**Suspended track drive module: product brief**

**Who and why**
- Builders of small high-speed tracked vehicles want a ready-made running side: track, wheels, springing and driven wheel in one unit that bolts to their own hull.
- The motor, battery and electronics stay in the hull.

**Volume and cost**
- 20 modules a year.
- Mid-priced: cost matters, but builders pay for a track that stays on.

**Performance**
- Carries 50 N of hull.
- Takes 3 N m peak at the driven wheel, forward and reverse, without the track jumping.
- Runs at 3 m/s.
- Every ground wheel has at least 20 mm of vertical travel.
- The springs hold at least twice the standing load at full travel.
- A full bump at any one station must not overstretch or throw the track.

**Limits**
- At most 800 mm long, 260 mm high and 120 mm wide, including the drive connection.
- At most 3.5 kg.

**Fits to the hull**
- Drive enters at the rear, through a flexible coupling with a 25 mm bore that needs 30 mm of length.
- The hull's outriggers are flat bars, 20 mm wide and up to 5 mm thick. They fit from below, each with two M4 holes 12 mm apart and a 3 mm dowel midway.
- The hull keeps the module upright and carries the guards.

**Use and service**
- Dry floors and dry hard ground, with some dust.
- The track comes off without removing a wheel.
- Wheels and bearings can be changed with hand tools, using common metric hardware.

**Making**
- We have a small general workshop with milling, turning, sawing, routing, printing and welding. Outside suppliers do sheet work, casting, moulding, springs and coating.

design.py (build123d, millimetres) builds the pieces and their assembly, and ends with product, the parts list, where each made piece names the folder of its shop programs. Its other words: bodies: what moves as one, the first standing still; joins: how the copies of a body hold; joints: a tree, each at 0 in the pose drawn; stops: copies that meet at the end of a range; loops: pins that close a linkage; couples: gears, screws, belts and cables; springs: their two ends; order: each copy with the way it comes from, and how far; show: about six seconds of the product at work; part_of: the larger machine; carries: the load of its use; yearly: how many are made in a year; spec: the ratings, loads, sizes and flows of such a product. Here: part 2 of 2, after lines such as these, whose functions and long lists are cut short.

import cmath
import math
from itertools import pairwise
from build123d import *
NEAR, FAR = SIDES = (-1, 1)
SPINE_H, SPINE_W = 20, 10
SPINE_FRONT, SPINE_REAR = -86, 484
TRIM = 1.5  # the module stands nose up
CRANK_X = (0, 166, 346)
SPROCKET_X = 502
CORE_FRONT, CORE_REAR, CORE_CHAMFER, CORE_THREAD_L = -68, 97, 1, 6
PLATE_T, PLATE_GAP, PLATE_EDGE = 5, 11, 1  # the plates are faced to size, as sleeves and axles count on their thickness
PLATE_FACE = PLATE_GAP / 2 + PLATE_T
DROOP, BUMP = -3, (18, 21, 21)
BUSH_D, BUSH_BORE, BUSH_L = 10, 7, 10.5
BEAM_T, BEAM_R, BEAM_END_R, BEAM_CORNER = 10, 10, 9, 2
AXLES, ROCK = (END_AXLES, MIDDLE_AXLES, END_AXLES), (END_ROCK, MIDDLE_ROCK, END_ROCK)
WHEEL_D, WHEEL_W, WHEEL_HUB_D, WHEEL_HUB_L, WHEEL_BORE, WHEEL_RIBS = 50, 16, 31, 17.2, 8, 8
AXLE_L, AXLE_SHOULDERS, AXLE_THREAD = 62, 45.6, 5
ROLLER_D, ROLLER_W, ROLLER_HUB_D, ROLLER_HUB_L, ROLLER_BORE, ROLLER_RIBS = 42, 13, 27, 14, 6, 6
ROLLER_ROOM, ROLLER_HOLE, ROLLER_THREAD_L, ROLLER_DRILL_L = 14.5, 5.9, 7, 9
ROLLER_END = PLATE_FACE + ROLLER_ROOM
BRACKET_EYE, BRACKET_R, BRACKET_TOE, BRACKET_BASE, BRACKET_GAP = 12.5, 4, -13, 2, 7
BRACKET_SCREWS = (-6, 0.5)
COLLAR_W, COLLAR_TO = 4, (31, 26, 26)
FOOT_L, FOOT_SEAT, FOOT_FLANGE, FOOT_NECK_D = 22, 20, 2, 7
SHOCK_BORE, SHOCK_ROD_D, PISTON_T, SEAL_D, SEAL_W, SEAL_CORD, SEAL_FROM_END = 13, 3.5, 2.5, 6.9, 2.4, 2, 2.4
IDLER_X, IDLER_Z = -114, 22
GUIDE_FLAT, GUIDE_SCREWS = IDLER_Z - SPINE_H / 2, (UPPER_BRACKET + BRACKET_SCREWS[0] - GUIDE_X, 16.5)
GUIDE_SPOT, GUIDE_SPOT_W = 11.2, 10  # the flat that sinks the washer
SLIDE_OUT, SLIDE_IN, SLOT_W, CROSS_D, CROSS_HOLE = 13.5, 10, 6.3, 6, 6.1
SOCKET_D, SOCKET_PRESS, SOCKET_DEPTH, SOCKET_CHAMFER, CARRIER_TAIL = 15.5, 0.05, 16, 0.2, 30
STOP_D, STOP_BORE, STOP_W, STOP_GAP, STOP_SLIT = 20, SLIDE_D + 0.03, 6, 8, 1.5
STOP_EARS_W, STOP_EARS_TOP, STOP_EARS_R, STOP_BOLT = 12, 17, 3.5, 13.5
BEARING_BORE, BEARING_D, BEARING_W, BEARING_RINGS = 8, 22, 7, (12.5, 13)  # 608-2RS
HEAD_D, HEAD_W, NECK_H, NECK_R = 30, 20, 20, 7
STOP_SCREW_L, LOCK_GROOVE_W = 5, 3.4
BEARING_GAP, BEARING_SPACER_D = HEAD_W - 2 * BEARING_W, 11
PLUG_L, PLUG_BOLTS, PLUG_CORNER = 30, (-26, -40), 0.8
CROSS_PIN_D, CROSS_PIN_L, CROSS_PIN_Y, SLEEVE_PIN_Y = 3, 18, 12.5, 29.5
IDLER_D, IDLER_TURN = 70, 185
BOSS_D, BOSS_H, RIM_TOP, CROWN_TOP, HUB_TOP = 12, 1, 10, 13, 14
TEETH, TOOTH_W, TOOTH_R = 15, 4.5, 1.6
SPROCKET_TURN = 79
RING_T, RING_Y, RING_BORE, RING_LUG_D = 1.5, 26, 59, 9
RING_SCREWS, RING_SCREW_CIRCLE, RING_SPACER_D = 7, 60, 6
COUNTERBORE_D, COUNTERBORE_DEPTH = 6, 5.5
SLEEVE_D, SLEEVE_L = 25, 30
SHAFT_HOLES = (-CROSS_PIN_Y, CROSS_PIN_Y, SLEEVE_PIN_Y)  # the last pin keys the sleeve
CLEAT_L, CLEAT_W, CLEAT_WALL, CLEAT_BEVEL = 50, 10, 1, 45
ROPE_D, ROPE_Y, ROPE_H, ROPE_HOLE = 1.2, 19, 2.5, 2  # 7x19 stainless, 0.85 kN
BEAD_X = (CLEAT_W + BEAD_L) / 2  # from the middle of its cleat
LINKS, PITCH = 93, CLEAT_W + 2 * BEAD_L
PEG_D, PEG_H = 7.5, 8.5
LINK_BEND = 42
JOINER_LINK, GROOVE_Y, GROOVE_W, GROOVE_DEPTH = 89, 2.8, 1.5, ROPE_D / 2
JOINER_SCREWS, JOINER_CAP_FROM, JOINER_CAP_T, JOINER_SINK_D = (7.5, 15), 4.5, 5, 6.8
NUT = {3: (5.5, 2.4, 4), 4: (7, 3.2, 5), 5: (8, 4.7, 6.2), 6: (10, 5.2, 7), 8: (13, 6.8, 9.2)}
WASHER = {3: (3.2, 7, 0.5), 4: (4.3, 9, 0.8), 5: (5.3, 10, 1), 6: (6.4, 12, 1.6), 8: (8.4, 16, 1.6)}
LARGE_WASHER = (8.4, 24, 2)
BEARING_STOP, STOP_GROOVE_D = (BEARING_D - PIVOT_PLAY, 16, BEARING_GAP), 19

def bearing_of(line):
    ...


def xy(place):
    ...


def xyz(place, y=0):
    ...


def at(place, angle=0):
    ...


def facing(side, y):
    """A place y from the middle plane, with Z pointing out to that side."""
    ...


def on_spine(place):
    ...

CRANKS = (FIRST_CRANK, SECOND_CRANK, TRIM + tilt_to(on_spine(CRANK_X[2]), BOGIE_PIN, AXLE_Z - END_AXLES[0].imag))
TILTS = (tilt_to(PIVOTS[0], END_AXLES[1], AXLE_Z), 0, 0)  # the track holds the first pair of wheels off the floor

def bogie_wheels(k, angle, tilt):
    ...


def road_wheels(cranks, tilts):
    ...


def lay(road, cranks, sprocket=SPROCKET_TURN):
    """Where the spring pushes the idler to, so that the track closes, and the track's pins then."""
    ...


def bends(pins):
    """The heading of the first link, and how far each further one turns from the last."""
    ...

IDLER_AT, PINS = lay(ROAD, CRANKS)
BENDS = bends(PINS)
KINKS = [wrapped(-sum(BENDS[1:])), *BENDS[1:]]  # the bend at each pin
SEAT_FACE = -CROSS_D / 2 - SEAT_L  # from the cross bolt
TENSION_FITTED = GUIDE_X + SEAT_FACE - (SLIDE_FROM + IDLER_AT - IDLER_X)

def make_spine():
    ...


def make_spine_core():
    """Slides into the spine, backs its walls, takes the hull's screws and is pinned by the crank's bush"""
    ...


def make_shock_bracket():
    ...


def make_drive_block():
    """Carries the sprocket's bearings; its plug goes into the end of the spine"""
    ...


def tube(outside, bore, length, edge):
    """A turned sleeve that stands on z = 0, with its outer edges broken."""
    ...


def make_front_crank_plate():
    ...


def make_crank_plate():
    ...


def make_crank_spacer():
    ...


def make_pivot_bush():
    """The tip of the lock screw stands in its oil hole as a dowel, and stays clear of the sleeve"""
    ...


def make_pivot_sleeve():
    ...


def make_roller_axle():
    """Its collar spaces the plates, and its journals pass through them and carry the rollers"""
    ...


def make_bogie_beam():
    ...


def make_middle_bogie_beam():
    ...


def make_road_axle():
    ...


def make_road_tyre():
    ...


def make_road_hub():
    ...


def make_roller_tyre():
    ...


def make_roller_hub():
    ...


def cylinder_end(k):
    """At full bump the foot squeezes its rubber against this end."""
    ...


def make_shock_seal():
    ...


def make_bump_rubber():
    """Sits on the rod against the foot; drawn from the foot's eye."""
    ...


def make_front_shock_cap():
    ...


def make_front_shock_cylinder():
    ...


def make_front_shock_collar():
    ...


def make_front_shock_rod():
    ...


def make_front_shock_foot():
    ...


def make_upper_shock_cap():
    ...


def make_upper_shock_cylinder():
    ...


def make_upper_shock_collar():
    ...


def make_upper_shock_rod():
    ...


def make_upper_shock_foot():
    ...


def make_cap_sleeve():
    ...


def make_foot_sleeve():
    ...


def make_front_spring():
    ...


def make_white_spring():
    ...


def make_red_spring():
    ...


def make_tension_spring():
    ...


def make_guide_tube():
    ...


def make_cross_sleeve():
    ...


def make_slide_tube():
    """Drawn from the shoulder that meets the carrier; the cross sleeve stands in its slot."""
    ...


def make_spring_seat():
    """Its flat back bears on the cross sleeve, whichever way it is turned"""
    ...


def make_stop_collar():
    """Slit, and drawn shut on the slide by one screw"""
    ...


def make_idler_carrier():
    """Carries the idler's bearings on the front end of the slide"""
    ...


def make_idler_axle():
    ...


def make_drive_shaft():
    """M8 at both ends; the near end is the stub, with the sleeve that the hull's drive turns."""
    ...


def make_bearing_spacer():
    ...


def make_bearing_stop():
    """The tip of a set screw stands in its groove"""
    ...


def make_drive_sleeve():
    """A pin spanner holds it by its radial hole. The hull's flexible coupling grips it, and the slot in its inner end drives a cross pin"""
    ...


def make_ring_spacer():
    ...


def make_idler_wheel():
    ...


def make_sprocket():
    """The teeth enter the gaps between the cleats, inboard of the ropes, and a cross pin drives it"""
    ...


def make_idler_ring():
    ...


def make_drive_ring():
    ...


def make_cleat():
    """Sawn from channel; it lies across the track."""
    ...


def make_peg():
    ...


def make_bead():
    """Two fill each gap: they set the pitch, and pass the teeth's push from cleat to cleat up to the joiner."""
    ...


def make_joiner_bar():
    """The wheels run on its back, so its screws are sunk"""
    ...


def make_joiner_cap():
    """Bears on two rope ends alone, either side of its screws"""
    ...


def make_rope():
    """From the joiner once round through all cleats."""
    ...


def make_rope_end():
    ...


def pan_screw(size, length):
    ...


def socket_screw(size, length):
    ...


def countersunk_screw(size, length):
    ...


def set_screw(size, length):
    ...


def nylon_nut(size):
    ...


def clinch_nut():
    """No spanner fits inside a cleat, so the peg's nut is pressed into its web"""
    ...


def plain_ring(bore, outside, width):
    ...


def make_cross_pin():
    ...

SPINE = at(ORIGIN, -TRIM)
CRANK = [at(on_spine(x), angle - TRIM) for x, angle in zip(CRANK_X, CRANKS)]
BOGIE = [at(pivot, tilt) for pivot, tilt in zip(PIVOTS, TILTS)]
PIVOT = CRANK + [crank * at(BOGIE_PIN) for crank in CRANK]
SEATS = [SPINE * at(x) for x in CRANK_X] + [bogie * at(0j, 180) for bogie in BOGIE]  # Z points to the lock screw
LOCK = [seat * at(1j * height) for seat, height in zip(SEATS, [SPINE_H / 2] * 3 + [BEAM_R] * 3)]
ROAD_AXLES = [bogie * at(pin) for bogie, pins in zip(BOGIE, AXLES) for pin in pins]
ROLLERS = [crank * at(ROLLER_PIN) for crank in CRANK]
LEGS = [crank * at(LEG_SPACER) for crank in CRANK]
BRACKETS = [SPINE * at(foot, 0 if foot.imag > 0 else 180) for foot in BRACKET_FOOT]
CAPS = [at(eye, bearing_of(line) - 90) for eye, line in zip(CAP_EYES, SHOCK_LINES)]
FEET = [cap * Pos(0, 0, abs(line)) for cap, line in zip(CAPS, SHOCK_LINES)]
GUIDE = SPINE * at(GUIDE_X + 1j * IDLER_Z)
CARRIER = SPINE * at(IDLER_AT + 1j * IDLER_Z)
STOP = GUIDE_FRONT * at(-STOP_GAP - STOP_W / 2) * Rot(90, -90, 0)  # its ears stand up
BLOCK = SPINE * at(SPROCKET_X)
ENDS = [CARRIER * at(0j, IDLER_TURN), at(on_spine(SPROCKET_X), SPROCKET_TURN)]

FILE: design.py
END_WHEELS = [end * facing(side, HEAD_W / 2) for end in ENDS for side in SIDES]
RING_BOLTS = [wheel * place for wheel in END_WHEELS for place in PolarLocations(RING_SCREW_CIRCLE / 2, RING_SCREWS)]
RING_SEAT = RING_Y - HEAD_W / 2
LINK = [at(b, bearing_of(b - a)) * at(-BEAD_X) for a, b in pairwise(PINS)]
BEADS = [link * Pos(0, side * ROPE_Y, 0) * bead for link, kink in zip(LINK, KINKS[1:] + KINKS[:1])
         for side in SIDES for bead in (at(-BEAD_X, 90), at(BEAD_X, 90 + kink / 2))]
JOINER = [LINK[JOINER_LINK] * Rot(0, 0, 90 * side) for side in SIDES]
CLEAT_LINKS = [n for n in range(LINKS) if n != JOINER_LINK]
OVER = Rot(180, 0, 0)


def up(height):
    return Pos(0, 0, height)


def both(places, y):
    return [place * facing(side, y) for place in places for side in SIDES]


def across(places, length):
    """For a piece of that length which lies centred across the module."""
    return [place * facing(NEAR, -length / 2) for place in places]


def copies(piece, places):
    return [piece.moved(place) for place in places]


if __name__ == "__main__":
    washer = {size: plain_ring(*sizes) for size, sizes in WASHER.items()}
    thick = {size: sizes[2] for size, sizes in WASHER.items()}
    lock_nut = {size: nylon_nut(size) for size in NUT}
    short_screw, middle_screw, long_screw = (pan_screw(3, length) for length in (6, 16, 25))
    assembly = Compound(children=[
        SPINE * make_spine(),  # Spine-1
        *copies(make_spine_core(), across(SEATS[:3], 0)),  # Spine core
        *copies(make_shock_bracket(), BRACKETS),  # Shock bracket
        *copies(pan_screw(3, 8), [place * Pos(x, 0, BRACKET_BASE) for place in BRACKETS for x in BRACKET_SCREWS]),  # Bracket screw

        *copies(make_front_crank_plate(), [CRANK[0] * facing(NEAR, y) for y in (PLATE_GAP / 2, -PLATE_FACE)]),  # Front crank plate
        *copies(make_crank_plate(), [crank * facing(NEAR, y) for crank in CRANK[1:] for y in (PLATE_GAP / 2, -PLATE_FACE)]),  # Crank plate
        *copies(make_crank_spacer(), across(LEGS, PLATE_GAP)),  # Crank spacer
        *copies(pan_screw(3, 10), both(LEGS, PLATE_FACE)),  # Leg screw
        *copies(make_pivot_bush(), across(SEATS, BUSH_L)),  # Pivot bush
        *copies(short_screw, LOCK),  # Lock screw
        *copies(make_pivot_sleeve(), across(PIVOT, 2 * PLATE_FACE)),  # Pivot sleeve
        *copies(washer[4], both(PIVOT, PLATE_FACE)),  # Pivot washer
        *copies(pan_screw(4, 30), [place * facing(FAR, PLATE_FACE + thick[4]) for place in PIVOT]),  # Pivot bolt
        *copies(lock_nut[4], [place * facing(NEAR, PLATE_FACE + thick[4]) for place in PIVOT]),  # Pivot nut

        *copies(make_bogie_beam(), across(BOGIE[::2], BEAM_T)),  # Bogie beam
        *copies(make_middle_bogie_beam(), across(BOGIE[1:2], BEAM_T)),  # Middle bogie beam
        *copies(make_road_axle(), across(ROAD_AXLES, 0)),  # Road axle
        *copies(make_road_hub(), both(ROAD_AXLES, (BEAM_T + AXLE_SHOULDERS) / 4)),  # Road wheel hub
        *copies(make_road_tyre(), both(ROAD_AXLES, (BEAM_T + AXLE_SHOULDERS) / 4)),  # Road wheel tyre
        *copies(washer[5], both(ROAD_AXLES, AXLE_SHOULDERS / 2)),  # Axle washer
        *copies(lock_nut[5], both(ROAD_AXLES, AXLE_SHOULDERS / 2 + thick[5])),  # Axle nut
        *copies(make_roller_axle(), across(ROLLERS, 0)),  # Roller axle
        *copies(make_roller_hub(), both(ROLLERS, ROLLER_END - ROLLER_ROOM / 2)),  # Roller hub
        *copies(make_roller_tyre(), both(ROLLERS, ROLLER_END - ROLLER_ROOM / 2)),  # Roller tyre
        *copies(washer[3], both(ROLLERS, ROLLER_END)),  # Roller washer
        *copies(short_screw, both(ROLLERS, ROLLER_END + thick[3])),  # Roller screw

        CAPS[0] * make_front_shock_cap(),  # Front shock cap-1
        CAPS[0] * make_front_shock_cylinder(),  # Front shock cylinder-1
        CAPS[0] * make_front_shock_collar(),  # Front shock collar-1
        CAPS[0] * up(cylinder_end(0) - SEAL_FROM_END) * make_shock_seal(),  # Front shock seal-1
        FEET[0] * make_front_shock_rod(),  # Front shock rod-1
        FEET[0] * make_front_shock_foot(),  # Front shock foot-1
        *copies(make_upper_shock_cap(), CAPS[1:]),  # Upper shock cap
        *copies(make_upper_shock_cylinder(), CAPS[1:]),  # Upper shock cylinder
        *copies(make_upper_shock_collar(), CAPS[1:]),  # Upper shock collar
        *copies(make_shock_seal(), [cap * up(cylinder_end(1) - SEAL_FROM_END) for cap in CAPS[1:]]),  # Upper shock seal
        *copies(make_upper_shock_rod(), FEET[1:]),  # Upper shock rod
        *copies(make_upper_shock_foot(), FEET[1:]),  # Upper shock foot
        *copies(make_bump_rubber(), FEET),  # Bump rubber
        CAPS[0] * up(COLLAR_TO[0]) * make_front_spring(),  # Front spring-1
        CAPS[1] * up(COLLAR_TO[1]) * make_white_spring(),  # White spring-1
        CAPS[2] * up(COLLAR_TO[2]) * make_red_spring(),  # Red spring-1
        *copies(make_cap_sleeve(), across(CAPS, BRACKET_GAP)),  # Cap sleeve
        *copies(middle_screw, [cap * facing(NEAR, SPINE_W / 2) for cap in CAPS]),  # Cap bolt
        *copies(lock_nut[3], [cap * facing(FAR, SPINE_W / 2) for cap in CAPS]),  # Cap nut
        *copies(make_foot_sleeve(), across(FEET, PLATE_GAP)),  # Foot sleeve
        *copies(pan_screw(3, 30), [foot * facing(NEAR, PLATE_FACE) for foot in FEET]),  # Foot bolt
        *copies(lock_nut[3], [foot * facing(FAR, PLATE_FACE) for foot in FEET]),  # Foot nut

        GUIDE * make_guide_tube(),  # Guide tube-1
        *copies(pan_screw(3, 22), [GUIDE * Pos(x, 0, -GUIDE_FLAT - SPINE_H) * OVER for x in GUIDE_SCREWS]),  # Guide screw
        GUIDE * up(-GUIDE_FLAT - SPINE_H) * OVER * socket_screw(4, 50),  # Cross bolt-1
        GUIDE * up(-GUIDE_FLAT) * make_cross_sleeve(),  # Cross sleeve-1
        GUIDE * up(GUIDE_SPOT) * washer[4],  # Cross washer-1
        GUIDE * up(GUIDE_SPOT + thick[4]) * lock_nut[4],  # Cross nut-1
        GUIDE * at(-CROSS_D / 2, 90) * make_spring_seat(),  # Spring seat-1
        GUIDE * at(SEAT_FACE, 90) * make_tension_spring(),  # Tension spring-1
        CARRIER * at(CARRIER_TAIL) * make_slide_tube(),  # Slide tube-1
        STOP * make_stop_collar(),  # Stop collar-1
        STOP * Pos(STOP_EARS_W / 2, STOP_BOLT, 0) * Rot(0, 90, 0) * socket_screw(3, 12),  # Collar screw-1
        CARRIER * facing(NEAR, 0) * make_idler_carrier(),  # Idler carrier-1
        BLOCK * facing(NEAR, 0) * make_drive_block(),  # Drive block-1
        *copies(long_screw, [BLOCK * Pos(x, 0, SPINE_H / 2) for x in PLUG_BOLTS]),  # Plug bolt
        *copies(lock_nut[3], [BLOCK * Pos(x, 0, -SPINE_H / 2) * OVER for x in PLUG_BOLTS]),  # Plug nut

        *copies(tube(BEARING_D, BEARING_RINGS[1], BEARING_W, 0.3), both(ENDS, BEARING_GAP / 2)),  # Bearing outer ring
        *copies(plain_ring(BEARING_BORE, BEARING_RINGS[0], BEARING_W), both(ENDS, BEARING_GAP / 2)),  # Bearing inner ring
        *copies(make_bearing_spacer(), across(ENDS, BEARING_GAP)),  # Bearing spacer
        *copies(make_bearing_stop(), across(ENDS, BEARING_GAP)),  # Bearing stop
        *copies(set_screw(3, STOP_SCREW_L), [head * OVER * up(STOP_GROOVE_D / 2 + STOP_SCREW_L) for head in (CARRIER, BLOCK)]),  # Stop screw
        ENDS[0] * facing(NEAR, 0) * make_idler_axle(),  # Idler axle-1
        ENDS[1] * facing(NEAR, 0) * make_drive_shaft(),  # Drive shaft-1
        *copies(make_cross_pin(), [ENDS[1] * facing(NEAR, y) * at(-CROSS_PIN_L / 2, -90) for y in SHAFT_HOLES]),  # Cross pin
        *copies(make_idler_wheel(), END_WHEELS[:2]),  # Idler wheel
        *copies(make_sprocket(), END_WHEELS[2:]),  # Sprocket
        *copies(make_idler_ring(), [wheel * up(RING_SEAT) for wheel in END_WHEELS[:2]]),  # Idler ring
        *copies(make_drive_ring(), [wheel * up(RING_SEAT) for wheel in END_WHEELS[2:]]),  # Drive ring
        *copies(make_ring_spacer(), [place * up(RIM_TOP) for place in RING_BOLTS]),  # Ring spacer
        *copies(middle_screw, [place * up(BOSS_H + COUNTERBORE_DEPTH) * OVER for place in RING_BOLTS]),  # Ring screw
        *copies(lock_nut[3], [place * up(RING_SEAT + RING_T) for place in RING_BOLTS]),  # Ring nut
        *copies(washer[6], [wheel * up(HUB_TOP) for wheel in END_WHEELS[:2]]),  # Idler washer
        *copies(lock_nut[6], [wheel * up(HUB_TOP + thick[6]) for wheel in END_WHEELS[:2]]),  # Idler nut
        END_WHEELS[2] * up(HUB_TOP) * make_drive_sleeve(),  # Drive sleeve-1
        END_WHEELS[2] * up(HUB_TOP + SLEEVE_L) * plain_ring(*LARGE_WASHER),  # Sleeve washer-1
        END_WHEELS[3] * up(HUB_TOP) * washer[8],  # Drive washer-1
        *copies(lock_nut[8], [END_WHEELS[2] * up(HUB_TOP + SLEEVE_L + LARGE_WASHER[2]), END_WHEELS[3] * up(HUB_TOP + thick[8])]),  # Drive nut

        JOINER[1] * make_joiner_bar(),  # Joiner bar-1
        *copies(make_joiner_cap(), [half * up(ROPE_D / 2) for half in JOINER]),  # Joiner cap
        *copies(countersunk_screw(3, 8), [half * Pos(x, 0, -ROPE_H) * OVER for half in JOINER for x in JOINER_SCREWS]),  # Joiner screw
        *copies(make_cleat(), [LINK[n] * Rot(0, 0, 90) for n in CLEAT_LINKS]),  # Cleat
        *copies(make_peg(), [link * up(-ROPE_H) * OVER for link in LINK]),  # Peg
        *copies(pan_screw(3, 12), [link * up(-ROPE_H - PEG_H) * OVER for link in LINK]),  # Peg screw
        *copies(clinch_nut(), [LINK[n] * up(CLEAT_WALL - ROPE_H) for n in CLEAT_LINKS]),  # Peg nut
        *copies(make_bead(), BEADS),  # Bead
        *copies(make_rope(), [Pos(0, side * ROPE_Y, 0) for side in SIDES]),  # Rope
        *copies(make_rope_end(), [LINK[JOINER_LINK] * Rot(flip, 0, half) for half in (0, 180) for flip in (0, 180)]),  # Rope end
    ])


# ---------------------------------------------------------------- the product
def one(piece, k):
    return f"{piece}-{k + 1}"


def some(piece, k, count=2):
    """The k-th set of that many copies; of a pair, the near one comes first."""
    return [one(piece, count * k + n) for n in range(count)]


def every(pieces, k, count):
    return [copy for piece in pieces for copy in some(piece, k, count)]


def point(place, x=0, y=0, z=0):
    return list((place * Pos(x, y, z)).position)


def way(place, x=0, y=0, z=1):
    return list((place * Pos(x, y, z)).position - place.position)


def made(folder, material, finish):
    return {"folder": folder, "material": material, "finish": finish}


def unit(name, material, finish, grams, *threads):
    return {"bought": name, "material": material, "finish": finish, "grams": grams, **({"threads": list(threads)} if threads else {})}


def rod_thread(male):
    return {"male": male, "d": SHOCK_ROD_D, "pitch": 0.6, "from": [0, 0, -FOOT_L], "to": [0, 0, -FOOT_L / 2]}


def hinge(name, on, place, **more):
    return {"name": name, "type": "hinge", "on": on, "moves": name, "at": point(place), "axis": [0, -1, 0], **more}


def put(copy, origin, travel=30):
    return {"put": [copy] if isinstance(copy, str) else copy, "from": origin, "travel": travel}


def from_both_sides(pieces, k, travel=40):
    return [put(some(piece, k)[n], [0, side, 0], travel) for n, side in enumerate(SIDES) for piece in pieces]


def shock_part(k, part):
    return f"Upper shock {part}-{k}" if k else f"Front shock {part}-1"


def stance(cranks, tilts):
    """The joints of cranks and bogies for these angles to the spine and tilts to the floor."""
    return {name: value for k in range(3) for name, value in (
        (f"crank {k + 1}", cranks[k] - CRANKS[k]), (f"bogie {k + 1}", tilts[k] - TILTS[k] - cranks[k] + CRANKS[k]))}


def laid(*wheels):
    """The joints of tensioner and track when it lies round these wheels."""
    idler_x, pins = lay(*wheels)
    return {"tensioner": round(IDLER_AT - idler_x, 4), **{f"link {n + 1}": round(now - BENDS[n], 4) for n, now in enumerate(bends(pins))}}


def let_out(k):
    """The idler gives way, and then the other two cranks rise, until the track lies all round what crank k and its bogie reach."""
    swung = [(angle, TILTS[k] + angle - CRANKS[k]) for angle in (DROOP, BUMP[k] / 2, BUMP[k])]
    rocked = [(BUMP[k], BUMP[k] - TRIM + rock) for rock in (*ROCK[k], ROCK[k][0] / 2)]
    reach = [centre for pose in swung + rocked for centre in bogie_wheels(k, *pose)]
    for tenths in range(11):
        cranks, tilts = ([a + (b - a) * tenths / 10 for a, b in zip(*ends)] for ends in zip((CRANKS, TILTS), FULL_BUMP))
        lowest = []
        for centre in sorted([*road_wheels(cranks, tilts), *reach, on_spine(SPROCKET_X)], key=xy):
            while len(lowest) > 1 and ((centre - lowest[-1]) / (lowest[-1] - lowest[-2])).imag <= 0:
                lowest.pop()
            lowest.append(centre)
        track = laid(lowest[:-1], [BUMP[n] if n == k else angle for n, angle in enumerate(cranks)])
        if track["tensioner"] >= -STOP_GAP:
            return {**{joint: value for joint, value in stance(cranks, tilts).items() if not joint.endswith(str(k + 1))}, **track}


def plates(k):
    return some("Crank plate", k - 1) if k else some("Front crank plate", 0)


ALUMINIUM, EXTRUDED, SHEET = "aluminium 6061-T6", "aluminium 6063-T6", "aluminium 5052-H32"
ACETAL, STAINLESS, STAINLESS_SHEET, BRONZE = "acetal (POM)", "stainless steel 303", "stainless steel 304", "phosphor bronze"
RED, WHITE = "#e8391f plastic", "white plastic"
CASTER = "caster wheel 50 x 16, grey rubber on polypropylene, hub 17, bore 8, 40 kg"
SMALL_CASTER = "caster wheel 42 x 13, grey rubber on polypropylene, hub 14, bore 6, 25 kg"
FRONT_SHOCK = "oil shock absorber for model cars, 105 long, stroke 29"
UPPER_SHOCK = "oil shock absorber for model cars, 88 long, stroke 12"
ROPE = "wire rope 1.2, 7x19, 0.85 kN, 1.6 m"
SPRINGS = ("Front spring-1", "White spring-1", "Red spring-1")
FROM_NEAR, FROM_FAR, ABOVE, BELOW = [0, -1, 0], [0, 1, 0], way(SPINE), way(SPINE, z=-1)
AHEAD, ASTERN = way(SPINE, -1, 0, 0), way(SPINE, 1, 0, 0)
END_NAMES = ("idler", "sprocket")
BEAMS = ("Bogie beam-1", "Middle bogie beam-1", "Bogie beam-2")
FULL_BUMP = BUMP, [angle - TRIM + rock for angle, rock in zip(BUMP, (-33, -20, -8))]  # the track's way is at its shortest
SHOW_LINKS, SHOW_STEPS, SHOW_BUMP, SHOW_ROCK, SHOW_SAG = 4, 16, 12, 8, 2
FOLLOWING = ("link 44", "link 62")

pieces = {
    "Spine": made("spine", EXTRUDED, "aluminium"),
    "Spine core": made("spine_core", ALUMINIUM, "aluminium"),
    "Shock bracket": made("shock_bracket", ALUMINIUM, "aluminium"),
    "Front crank plate": made("front_crank_plate", ACETAL, RED),
    "Crank plate": made("crank_plate", ACETAL, RED),
    "Crank spacer": made("crank_spacer", ALUMINIUM, "aluminium"),
    "Pivot bush": made("pivot_bush", BRONZE, "bronze"),
    "Pivot sleeve": made("pivot_sleeve", STAINLESS, "stainless steel"),
    "Bogie beam": made("bogie_beam", ALUMINIUM, "aluminium"),
    "Middle bogie beam": made("middle_bogie_beam", ALUMINIUM, "aluminium"),
    "Road axle": made("road_axle", STAINLESS, "stainless steel"),
    "Roller axle": made("roller_axle", STAINLESS, "stainless steel"),
    "Cap sleeve": made("cap_sleeve", STAINLESS, "stainless steel"),
    "Foot sleeve": made("foot_sleeve", STAINLESS, "stainless steel"),
    "Front spring": made("front_spring", "spring steel", "nickel"),
    "White spring": made("white_spring", "spring steel", "white paint"),
    "Red spring": made("red_spring", "spring steel", "#b81f35 paint"),
    "Tension spring": made("tension_spring", "spring steel", "blackened steel"),
    "Guide tube": made("guide_tube", ACETAL, WHITE),
    "Cross sleeve": made("cross_sleeve", STAINLESS, "stainless steel"),
    "Slide tube": made("slide_tube", ALUMINIUM, "aluminium"),
    "Spring seat": made("spring_seat", ACETAL, WHITE),
    "Stop collar": made("stop_collar", ALUMINIUM, "aluminium"),
    "Idler carrier": made("idler_carrier", ALUMINIUM, "aluminium"),
    "Drive block": made("drive_block", ALUMINIUM, "aluminium"),
    "Bearing spacer": made("bearing_spacer", STAINLESS, "stainless steel"),
    "Bearing stop": made("bearing_stop", ALUMINIUM, "aluminium"),
    "Idler axle": made("idler_axle", STAINLESS, "stainless steel"),
    "Drive shaft": made("drive_shaft", STAINLESS, "stainless steel"),
    "Idler wheel": made("idler_wheel", ACETAL, RED),
    "Sprocket": made("sprocket", ACETAL, RED),
    "Idler ring": made("idler_ring", SHEET, "aluminium"),
    "Drive ring": made("drive_ring", SHEET, "aluminium"),
    "Ring spacer": made("ring_spacer", ALUMINIUM, "aluminium"),
    "Drive sleeve": made("drive_sleeve", ACETAL, WHITE),
    "Cleat": made("cleat", EXTRUDED, "aluminium"),
    "Joiner bar": made("joiner_bar", STAINLESS_SHEET, "stainless steel"),
    "Joiner cap": made("joiner_cap", EXTRUDED, "aluminium"),
    "Peg": made("peg", ACETAL, WHITE),
    "Road wheel hub": unit(CASTER, "PP", "black plastic", 6),
    "Road wheel tyre": unit(CASTER, "TPE", "#85858d rubber", 23),
    "Roller hub": unit(SMALL_CASTER, "PP", "black plastic", 4),
    "Roller tyre": unit(SMALL_CASTER, "TPE", "#85858d rubber", 13),
    "Front shock cap": unit(FRONT_SHOCK, ALUMINIUM, "aluminium", 6),
    "Front shock cylinder": unit(FRONT_SHOCK, ALUMINIUM, "aluminium", 15),
    "Front shock collar": unit(FRONT_SHOCK, "PA6", "black plastic", 1),
    "Front shock seal": unit(FRONT_SHOCK, "silicone", "black rubber", 0.1),
    "Front shock rod": unit(FRONT_SHOCK, "stainless steel 420", "chrome", 4.5, rod_thread(True)),
    "Front shock foot": unit("rod end M3.5 with spring seat 23", "PA6", "black plastic", 3.5, rod_thread(False)),
    "Upper shock cap": unit(UPPER_SHOCK, "PA6", "black plastic", 3),
    "Upper shock cylinder": unit(UPPER_SHOCK, ALUMINIUM, "dark grey paint", 21),
    "Upper shock collar": unit(UPPER_SHOCK, "PA6", "black plastic", 1),
    "Upper shock seal": unit(UPPER_SHOCK, "silicone", "black rubber", 0.1),
    "Upper shock rod": unit(UPPER_SHOCK, "stainless steel 420", "chrome", 4.5, rod_thread(True)),
    "Upper shock foot": unit("rod end M3.5 with spring seat 22", "PA6", "black plastic", 3, rod_thread(False)),
    "Bump rubber": unit("bump stop 13 x 4 for a 3.5 rod, polyurethane 90 Shore A", "TPU", "black rubber", 0.5),
    "Bead": unit("drilled ball 4, bore 2", "stainless steel 304", "stainless steel", 0.2),
    "Rope": {**unit(ROPE, "stainless steel 304", "stainless steel", 9), "flexible": True},
    "Rope end": {**unit(ROPE, "stainless steel 304", "stainless steel", 0.1), "flexible": True},
    "Sleeve washer": unit("large washer ISO 7093 M8, 24 x 2", "mild steel S235", "zinc steel", 6.2),

    **{piece: {"bought": size, "finish": "zinc steel"} for size, users in {
        "ISO7045 M3x6": ["Lock screw", "Roller screw"], "ISO7045 M3x8": ["Bracket screw"], "ISO7045 M3x10": ["Leg screw"],
        "ISO7045 M3x12": ["Peg screw"], "ISO7045 M3x16": ["Cap bolt", "Ring screw"], "ISO7045 M3x22": ["Guide screw"],
        "ISO7045 M3x25": ["Plug bolt"], "ISO7045 M3x30": ["Foot bolt"], "ISO7045 M4x30": ["Pivot bolt"], "ISO4762 M3x12": ["Collar screw"],
        "ISO4762 M4x50": ["Cross bolt"], "ISO10642 M3x8": ["Joiner screw"], "ISO4026 M3x5": ["Stop screw"],
        "ISO10511 M3": ["Cap nut", "Foot nut", "Plug nut", "Ring nut"], "ISO10511 M4": ["Pivot nut", "Cross nut"],
        "ISO7040 M5": ["Axle nut"], "ISO7040 M6": ["Idler nut"], "ISO7040 M8": ["Drive nut"], "CLINCH M3": ["Peg nut"],
        "ISO7089 M3": ["Roller washer"], "ISO7089 M4": ["Pivot washer", "Cross washer"], "ISO7089 M5": ["Axle washer"], "ISO7089 M6": ["Idler washer"],
        "ISO7089 M8": ["Drive washer"],
    }.items() for piece in users},
    "Cross pin": {"bought": "ISO2338 3x18"},
    "Bearing outer ring": {"bought": "BEARING 608"},
    "Bearing inner ring": {"bought": "BEARING 608"},
}

bodies = {"frame": ["Spine-1"], "tensioner": ["Slide tube-1", "Stop collar-1", "Collar screw-1", "Idler carrier-1", "Bearing stop-1", "Stop screw-1",
                                              *some("Bearing outer ring", 0)]}
travel = [-STOP_GAP, IDLER_AT - IDLER_X + SLIDE_OUT]  # with its collar loosened the slide goes back SLIDE_IN, to fit the track
joints = [{"name": "tensioner", "type": "slide", "on": "frame", "moves": "tensioner", "at": point(GUIDE), "axis": AHEAD, "range": travel,
           "after": {joint: value for joint, value in {**stance(*FULL_BUMP), **laid(road_wheels(*FULL_BUMP), BUMP)}.items() if joint != "tensioner"}}]
joins = [["Slide tube-1", "Idler carrier-1", "press"], ["Stop collar-1", "Slide tube-1", "clamp"]]
stops = [{"joint": "tensioner", "at": end, "between": pair}
         for end, pair in zip(travel, (["Stop collar-1", "Guide tube-1"], ["Slide tube-1", "Cross sleeve-1"]))]
springs = [{"copy": "Tension spring-1", "from": ["frame", point(GUIDE, SEAT_FACE)], "to": ["tensioner", point(GUIDE, SEAT_FACE - TENSION_FITTED)]}]
loops = []

for k, (name, on, head, parts) in enumerate(zip(END_NAMES, ("tensioner", "frame"), ("Idler carrier-1", "Drive block-1"), (
        ["Idler axle-1", *every(["Idler wheel", "Idler ring", "Idler washer", "Idler nut"], 0, 2)],
        ["Drive shaft-1", "Drive sleeve-1", "Sleeve washer-1", "Drive washer-1", *some("Cross pin", 0, 3), *every(["Sprocket", "Drive ring", "Drive nut"], 0, 2)]))):
    bodies[name] = [*parts, one("Bearing spacer", k), *some("Bearing inner ring", k), *every(["Ring spacer", "Ring screw", "Ring nut"], k, 2 * RING_SCREWS)]
    joints.append(hinge(name, on, ENDS[k]))
    joins += [[ring, head, "press"] for ring in some("Bearing outer ring", k)]

for k in range(3):
    crank, bogie, shock, rod = (f"{name} {k + 1}" for name in ("crank", "bogie", "shock", "shock rod"))
    bodies[crank] = [*plates(k), *every(["Leg screw", "Roller washer", "Roller screw"], k, 2),
                     *every(["Crank spacer", "Roller axle", "Foot sleeve", "Foot bolt", "Foot nut"], k, 1),
                     *(copy for n in (k, k + 3) for copy in every(["Pivot sleeve", "Pivot bolt", "Pivot nut"], n, 1) + some("Pivot washer", n))]
    bodies[bogie] = [BEAMS[k], one("Pivot bush", k + 3), one("Lock screw", k + 3), *some("Road axle", k), *every(["Axle washer", "Axle nut"], k, 4)]
    bodies[shock] = [shock_part(k, part) for part in ("cap", "cylinder", "collar", "seal")]
    bodies[rod] = [shock_part(k, "rod"), shock_part(k, "foot"), one("Bump rubber", k), SPRINGS[k]]
    swing = [end - CRANKS[k] for end in (DROOP, BUMP[k])]
    rock = [end - (TILTS[k] + TRIM - CRANKS[k]) for end in ROCK[k]]
    joints += [hinge(crank, "frame", CRANK[k], range=swing, after=let_out(k), lifted=True),
               hinge(bogie, crank, BOGIE[k], range=rock, after={crank: swing[1], **let_out(k)}, lifted=True, holds_by="load"),
               hinge(shock, "frame", CAPS[k]),
               {"name": rod, "type": "slide", "on": shock, "moves": rod, "at": point(CAPS[k], z=cylinder_end(k)), "axis": way(CAPS[k])}]
    loops.append({"between": [rod, crank], "at": point(FEET[k]), "axis": FROM_NEAR})
    stops += [{"joint": crank, "at": end, "between": [copy, shock_part(k, "cylinder")]} for end, copy in zip(swing, (shock_part(k, "rod"), one("Bump rubber", k)))]
    stops += [{"joint": bogie, "at": end, "between": [BEAMS[k], one("Crank spacer", k)]} for end in rock]
    springs.append({"copy": SPRINGS[k], "from": [shock, point(CAPS[k], z=COLLAR_TO[k])], "to": [rod, point(FEET[k], z=-FOOT_SEAT)]})
    joins += [[one("Pivot bush", k), "Spine-1", "press"], *([copy, BEAMS[k], "press"] for copy in (one("Pivot bush", k + 3), *some("Road axle", k)))]

for n, place in enumerate(both(ROAD_AXLES, (BEAM_T + AXLE_SHOULDERS) / 4)):
    bodies[f"road wheel {n + 1}"] = every(["Road wheel hub", "Road wheel tyre"], n, 1)
    joints.append(hinge(f"road wheel {n + 1}", f"bogie {n // 4 + 1}", place))
for n, place in enumerate(both(ROLLERS, ROLLER_END - ROLLER_ROOM / 2)):
    bodies[f"roller {n + 1}"] = every(["Roller hub", "Roller tyre"], n, 1)
    joints.append(hinge(f"roller {n + 1}", f"crank {n // 2 + 1}", place))

for n in range(LINKS):
    link = f"link {n + 1}"
    bodies[link] = every(["Peg", "Peg screw"], n, 1) + some("Bead", n, 4)
    joints.append(hinge(link, f"link {n}", at(PINS[n]), range=[-LINK_BEND - BENDS[n], LINK_BEND - BENDS[n]], limp=True) if n else
                  hinge(link, "frame", ENDS[1], limp=True))
for k, n in enumerate(CLEAT_LINKS):
    bodies[f"link {n + 1}"] += every(["Cleat", "Peg nut"], k, 1)
    joins.append([one("Peg nut", k), one("Cleat", k), "press"])
bodies[f"link {JOINER_LINK + 1}"] += ["Joiner bar-1", *some("Joiner cap", 0), *every(["Joiner screw", "Rope end"], 0, 4)]
loops.append({"between": [f"link {LINKS}", "link 1"], "at": xyz(PINS[0]), "axis": FROM_NEAR})
couples = [{"follows": "sprocket", "drive": "link 1", "ratio": 1, "between": ["Sprocket-1", "Cleat-1"]}]


def group(name, steps, origin, travel):
    return [{"group": name, "steps": steps}, put("@" + name, origin, travel)]


def head_steps(head, k):
    bearing = [put(every(["Bearing outer ring", "Bearing inner ring"], 2 * k + n, 1), [0, side, 0], 12) for n, side in enumerate(SIDES)]
    return [{"put": [head]}, put(one("Bearing stop", k), FROM_NEAR, 20), put(one("Stop screw", k), BELOW, 10),
            bearing[1], put(one("Bearing spacer", k), FROM_NEAR, 20), bearing[0]]


def wheel_steps(n):
    """A red wheel takes its ring aside, and then goes on its shaft."""
    wheel, ring = (one(piece, n % 2) for piece in (("Idler wheel", "Idler ring"), ("Sprocket", "Drive ring"))[n // 2])
    out, inward = way(END_WHEELS[n]), way(END_WHEELS[n], z=-1)
    return group(f"end wheel {n + 1}", [
        {"put": [wheel]}, put(some("Ring screw", n, RING_SCREWS), inward), put(some("Ring spacer", n, RING_SCREWS), out),
        put(ring, out), put(some("Ring nut", n, RING_SCREWS), out)], out, 70)


# Screws in tapped holes and clinch nuts go in with medium thread locker, which is not listed as a join
# Heads and nuts that bear on acetal are only drawn snug: M3 to 0.15 N m, M6 to 1 N m and M8 to 2 N m
order = [{"put": ["Spine-1"]}, *(put(one("Spine core", k), AHEAD, CRANK_X[k] + CORE_REAR - SPINE_FRONT + 10) for k in (1, 0)),
         put("Spine core-3", ASTERN, SPINE_REAR - CRANK_X[2] - CORE_FRONT + 10),
         put(some("Pivot bush", 0, 3), FROM_NEAR), put(some("Lock screw", 0, 3), ABOVE)]
for k, place in enumerate(BRACKETS):
    order += [put(one("Shock bracket", k), way(place)), put(some("Bracket screw", k), way(place))]
order += [*group("drive block", head_steps("Drive block-1", 1), ASTERN, 40), put(some("Plug bolt", 0), ABOVE), put(some("Plug nut", 0), BELOW),
          put(some("Guide screw", 0), BELOW), put("Guide tube-1", ABOVE),
          *group("slide", [*head_steps("Idler carrier-1", 0),
                           *group("cartridge", [{"put": ["Slide tube-1"]}, put("Spring seat-1", AHEAD, 70), put("Tension spring-1", AHEAD, 70)], ASTERN, 40),
                           put("Stop collar-1", ASTERN, 80), put("Collar screw-1", FROM_NEAR, 20)], AHEAD, 100),
          put("Cross sleeve-1", ABOVE), put("Cross bolt-1", BELOW, 60), put("Cross washer-1", ABOVE), put("Cross nut-1", ABOVE)]
for k in range(3):
    near_plate, far_plate = plates(k)
    axles = [step for n in (2 * k, 2 * k + 1) for step in (
        put(one("Road axle", n), FROM_NEAR, 50),
        *(put(every(["Road wheel hub", "Road wheel tyre"], 2 * n + m, 1), [0, side, 0]) for m, side in enumerate(SIDES)),
        *from_both_sides(["Axle washer", "Axle nut"], n))]
    order += [
        *group(f"far plate {k + 1}", [{"put": [far_plate]}, put([one("Pivot washer", 2 * n + 1) for n in (k, k + 3)], FROM_FAR),
                                      put([one("Pivot bolt", n) for n in (k, k + 3)], FROM_FAR, 40),
                                      put([one("Pivot sleeve", n) for n in (k, k + 3)], FROM_NEAR, 40),
                                      put(every(["Crank spacer", "Roller axle"], k, 1), FROM_NEAR), put(some("Leg screw", k)[1], FROM_FAR)], FROM_FAR, 40),
        *group(f"bogie {k + 1}", [{"put": [BEAMS[k]]}, put(one("Pivot bush", k + 3), FROM_NEAR),
                                  put(one("Lock screw", k + 3), way(LOCK[k + 3])), *axles], FROM_NEAR, 60),
        put(near_plate, FROM_NEAR, 40), put([one("Pivot washer", 2 * n) for n in (k, k + 3)], FROM_NEAR),
        put([one("Pivot nut", n) for n in (k, k + 3)], FROM_NEAR), put(some("Leg screw", k)[0], FROM_NEAR),
        {"group": f"coilover {k + 1}", "steps": [
            {"put": [shock_part(k, part) for part in ("cap", "cylinder", "collar", "seal", "rod")]}, put(one("Bump rubber", k), way(CAPS[k])),
            put(SPRINGS[k], way(CAPS[k]), 70), put(shock_part(k, "foot"), way(CAPS[k])), put([one("Cap sleeve", k), one("Foot sleeve", k)], FROM_NEAR)]},
        put(f"@coilover {k + 1}", way(CAPS[k], -1, 0, 0), 50) if k else
        {**put("@coilover 1", ASTERN, 25), "turn": {"at": point(FEET[0]), "axis": FROM_FAR, "angle": 20}},
        put([one("Cap bolt", k), one("Foot bolt", k)], FROM_NEAR), put([one("Cap nut", k), one("Foot nut", k)], FROM_FAR)]
    for n, side in enumerate(SIDES, 2 * k):
        order += [put(copy, [0, side, 0]) for copy in (every(["Roller hub", "Roller tyre"], n, 1), one("Roller washer", n), one("Roller screw", n))]
order += [put("Idler axle-1", FROM_NEAR, 50), *wheel_steps(0), *wheel_steps(1), *from_both_sides(["Idler washer", "Idler nut"], 0),
          put("Drive shaft-1", FROM_NEAR, 50), put(some("Cross pin", 0), way(ENDS[1], 1, 0, 0)), *wheel_steps(2), *wheel_steps(3),
          put("Cross pin-3", way(ENDS[1], -1, 0, 0), 15), put("Drive sleeve-1", FROM_NEAR, 50),
          put("Sleeve washer-1", FROM_NEAR, 40), put("Drive washer-1", FROM_FAR, 40), *from_both_sides(["Drive nut"], 0)]
# The stop collar is set from the carrier with a feeler gauge before the slide goes in; later a key reaches its screw through a hole of the idler's ring
# Cleats and beads are strung on the bench; a strap holds the idler back while the track is wrapped, and its ropes drawn tight and clamped in the joiner
for n, link in enumerate(LINK):
    out, inward = way(link), way(link, z=-1)
    if n == JOINER_LINK:
        cleat = [{"put": ["Joiner bar-1"]}]
        closing = [put(some("Rope end", 0, 4), out), put(some("Joiner cap", 0), out),
                   *({"put": some("Joiner screw", m), "path": [way(link, z=-12), [0, side * 70, 0]]} for m, side in enumerate(SIDES))]
    else:
        cleat = [{"put": [one("Cleat", CLEAT_LINKS.index(n))]}, put(one("Peg nut", CLEAT_LINKS.index(n)), out)]
    beads = [put(some("Bead", n, 4)[m::2], way(link, end, 0, 0), 5) for m, end in enumerate(SIDES)]
    order += group(f"link {n + 1}", [*cleat, put(one("Peg", n), inward), put(one("Peg screw", n), inward), *beads], out, 20)
order += [{"put": some("Rope", 0), "in_place": "threaded"}, *closing]


def driving(step):
    run = SHOW_LINKS * step / SHOW_STEPS
    waves = [math.pi * min(max(2 * step / SHOW_STEPS - k / 2, 0), 1) for k in range(3)]
    sag = SHOW_SAG * math.sin(math.pi * step / SHOW_STEPS)
    cranks = [angle + sag + SHOW_BUMP * math.sin(wave) ** 2 for angle, wave in zip(CRANKS, waves)]
    tilts = [tilt * math.cos(wave) ** 2 - SHOW_ROCK * math.sin(2 * wave) * math.sin(wave) for tilt, wave in zip(TILTS, waves)]
    turned = {"idler": -math.degrees(run * PITCH / (IDLER_D / 2 + ROPE_H)),
              **{f"road wheel {n + 1}": -math.degrees(run * PITCH / (WHEEL_D / 2)) for n in range(12)},
              **{f"roller {n + 1}": -math.degrees(run * PITCH / (ROLLER_D / 2)) for n in range(6)}}
    track = laid(road_wheels(cranks, tilts), cranks, SPROCKET_TURN - run * 360 / TEETH)
    return {**turned, **stance(cranks, tilts), **{joint: value for joint, value in track.items() if joint not in FOLLOWING}}


# No motor, board or lead is on the module: the hull's drive turns the sleeve on the stub, and all other axes are passive
# The hull bolts to the three mounts under the spine, keeps the narrow module upright and carries the guards over the track
product = {
    "name": "Suspended track drive module", "yearly": 20, "part_of": "tracked vehicle",
    "pieces": pieces, "bodies": bodies, "joins": joins, "joints": joints, "stops": stops, "loops": loops, "couples": couples, "springs": springs, "order": order,
    "show": [{"move": driving(step + 1), "seconds": 6 / SHOW_STEPS, "steady": True} for step in range(SHOW_STEPS)],
    "carries": [{"on": ["Spine-1"], "newtons": 50}],
    "spec": {"grams": 3000, "loads": [{"joint": "sprocket", "newton_metres": 3}]},
}
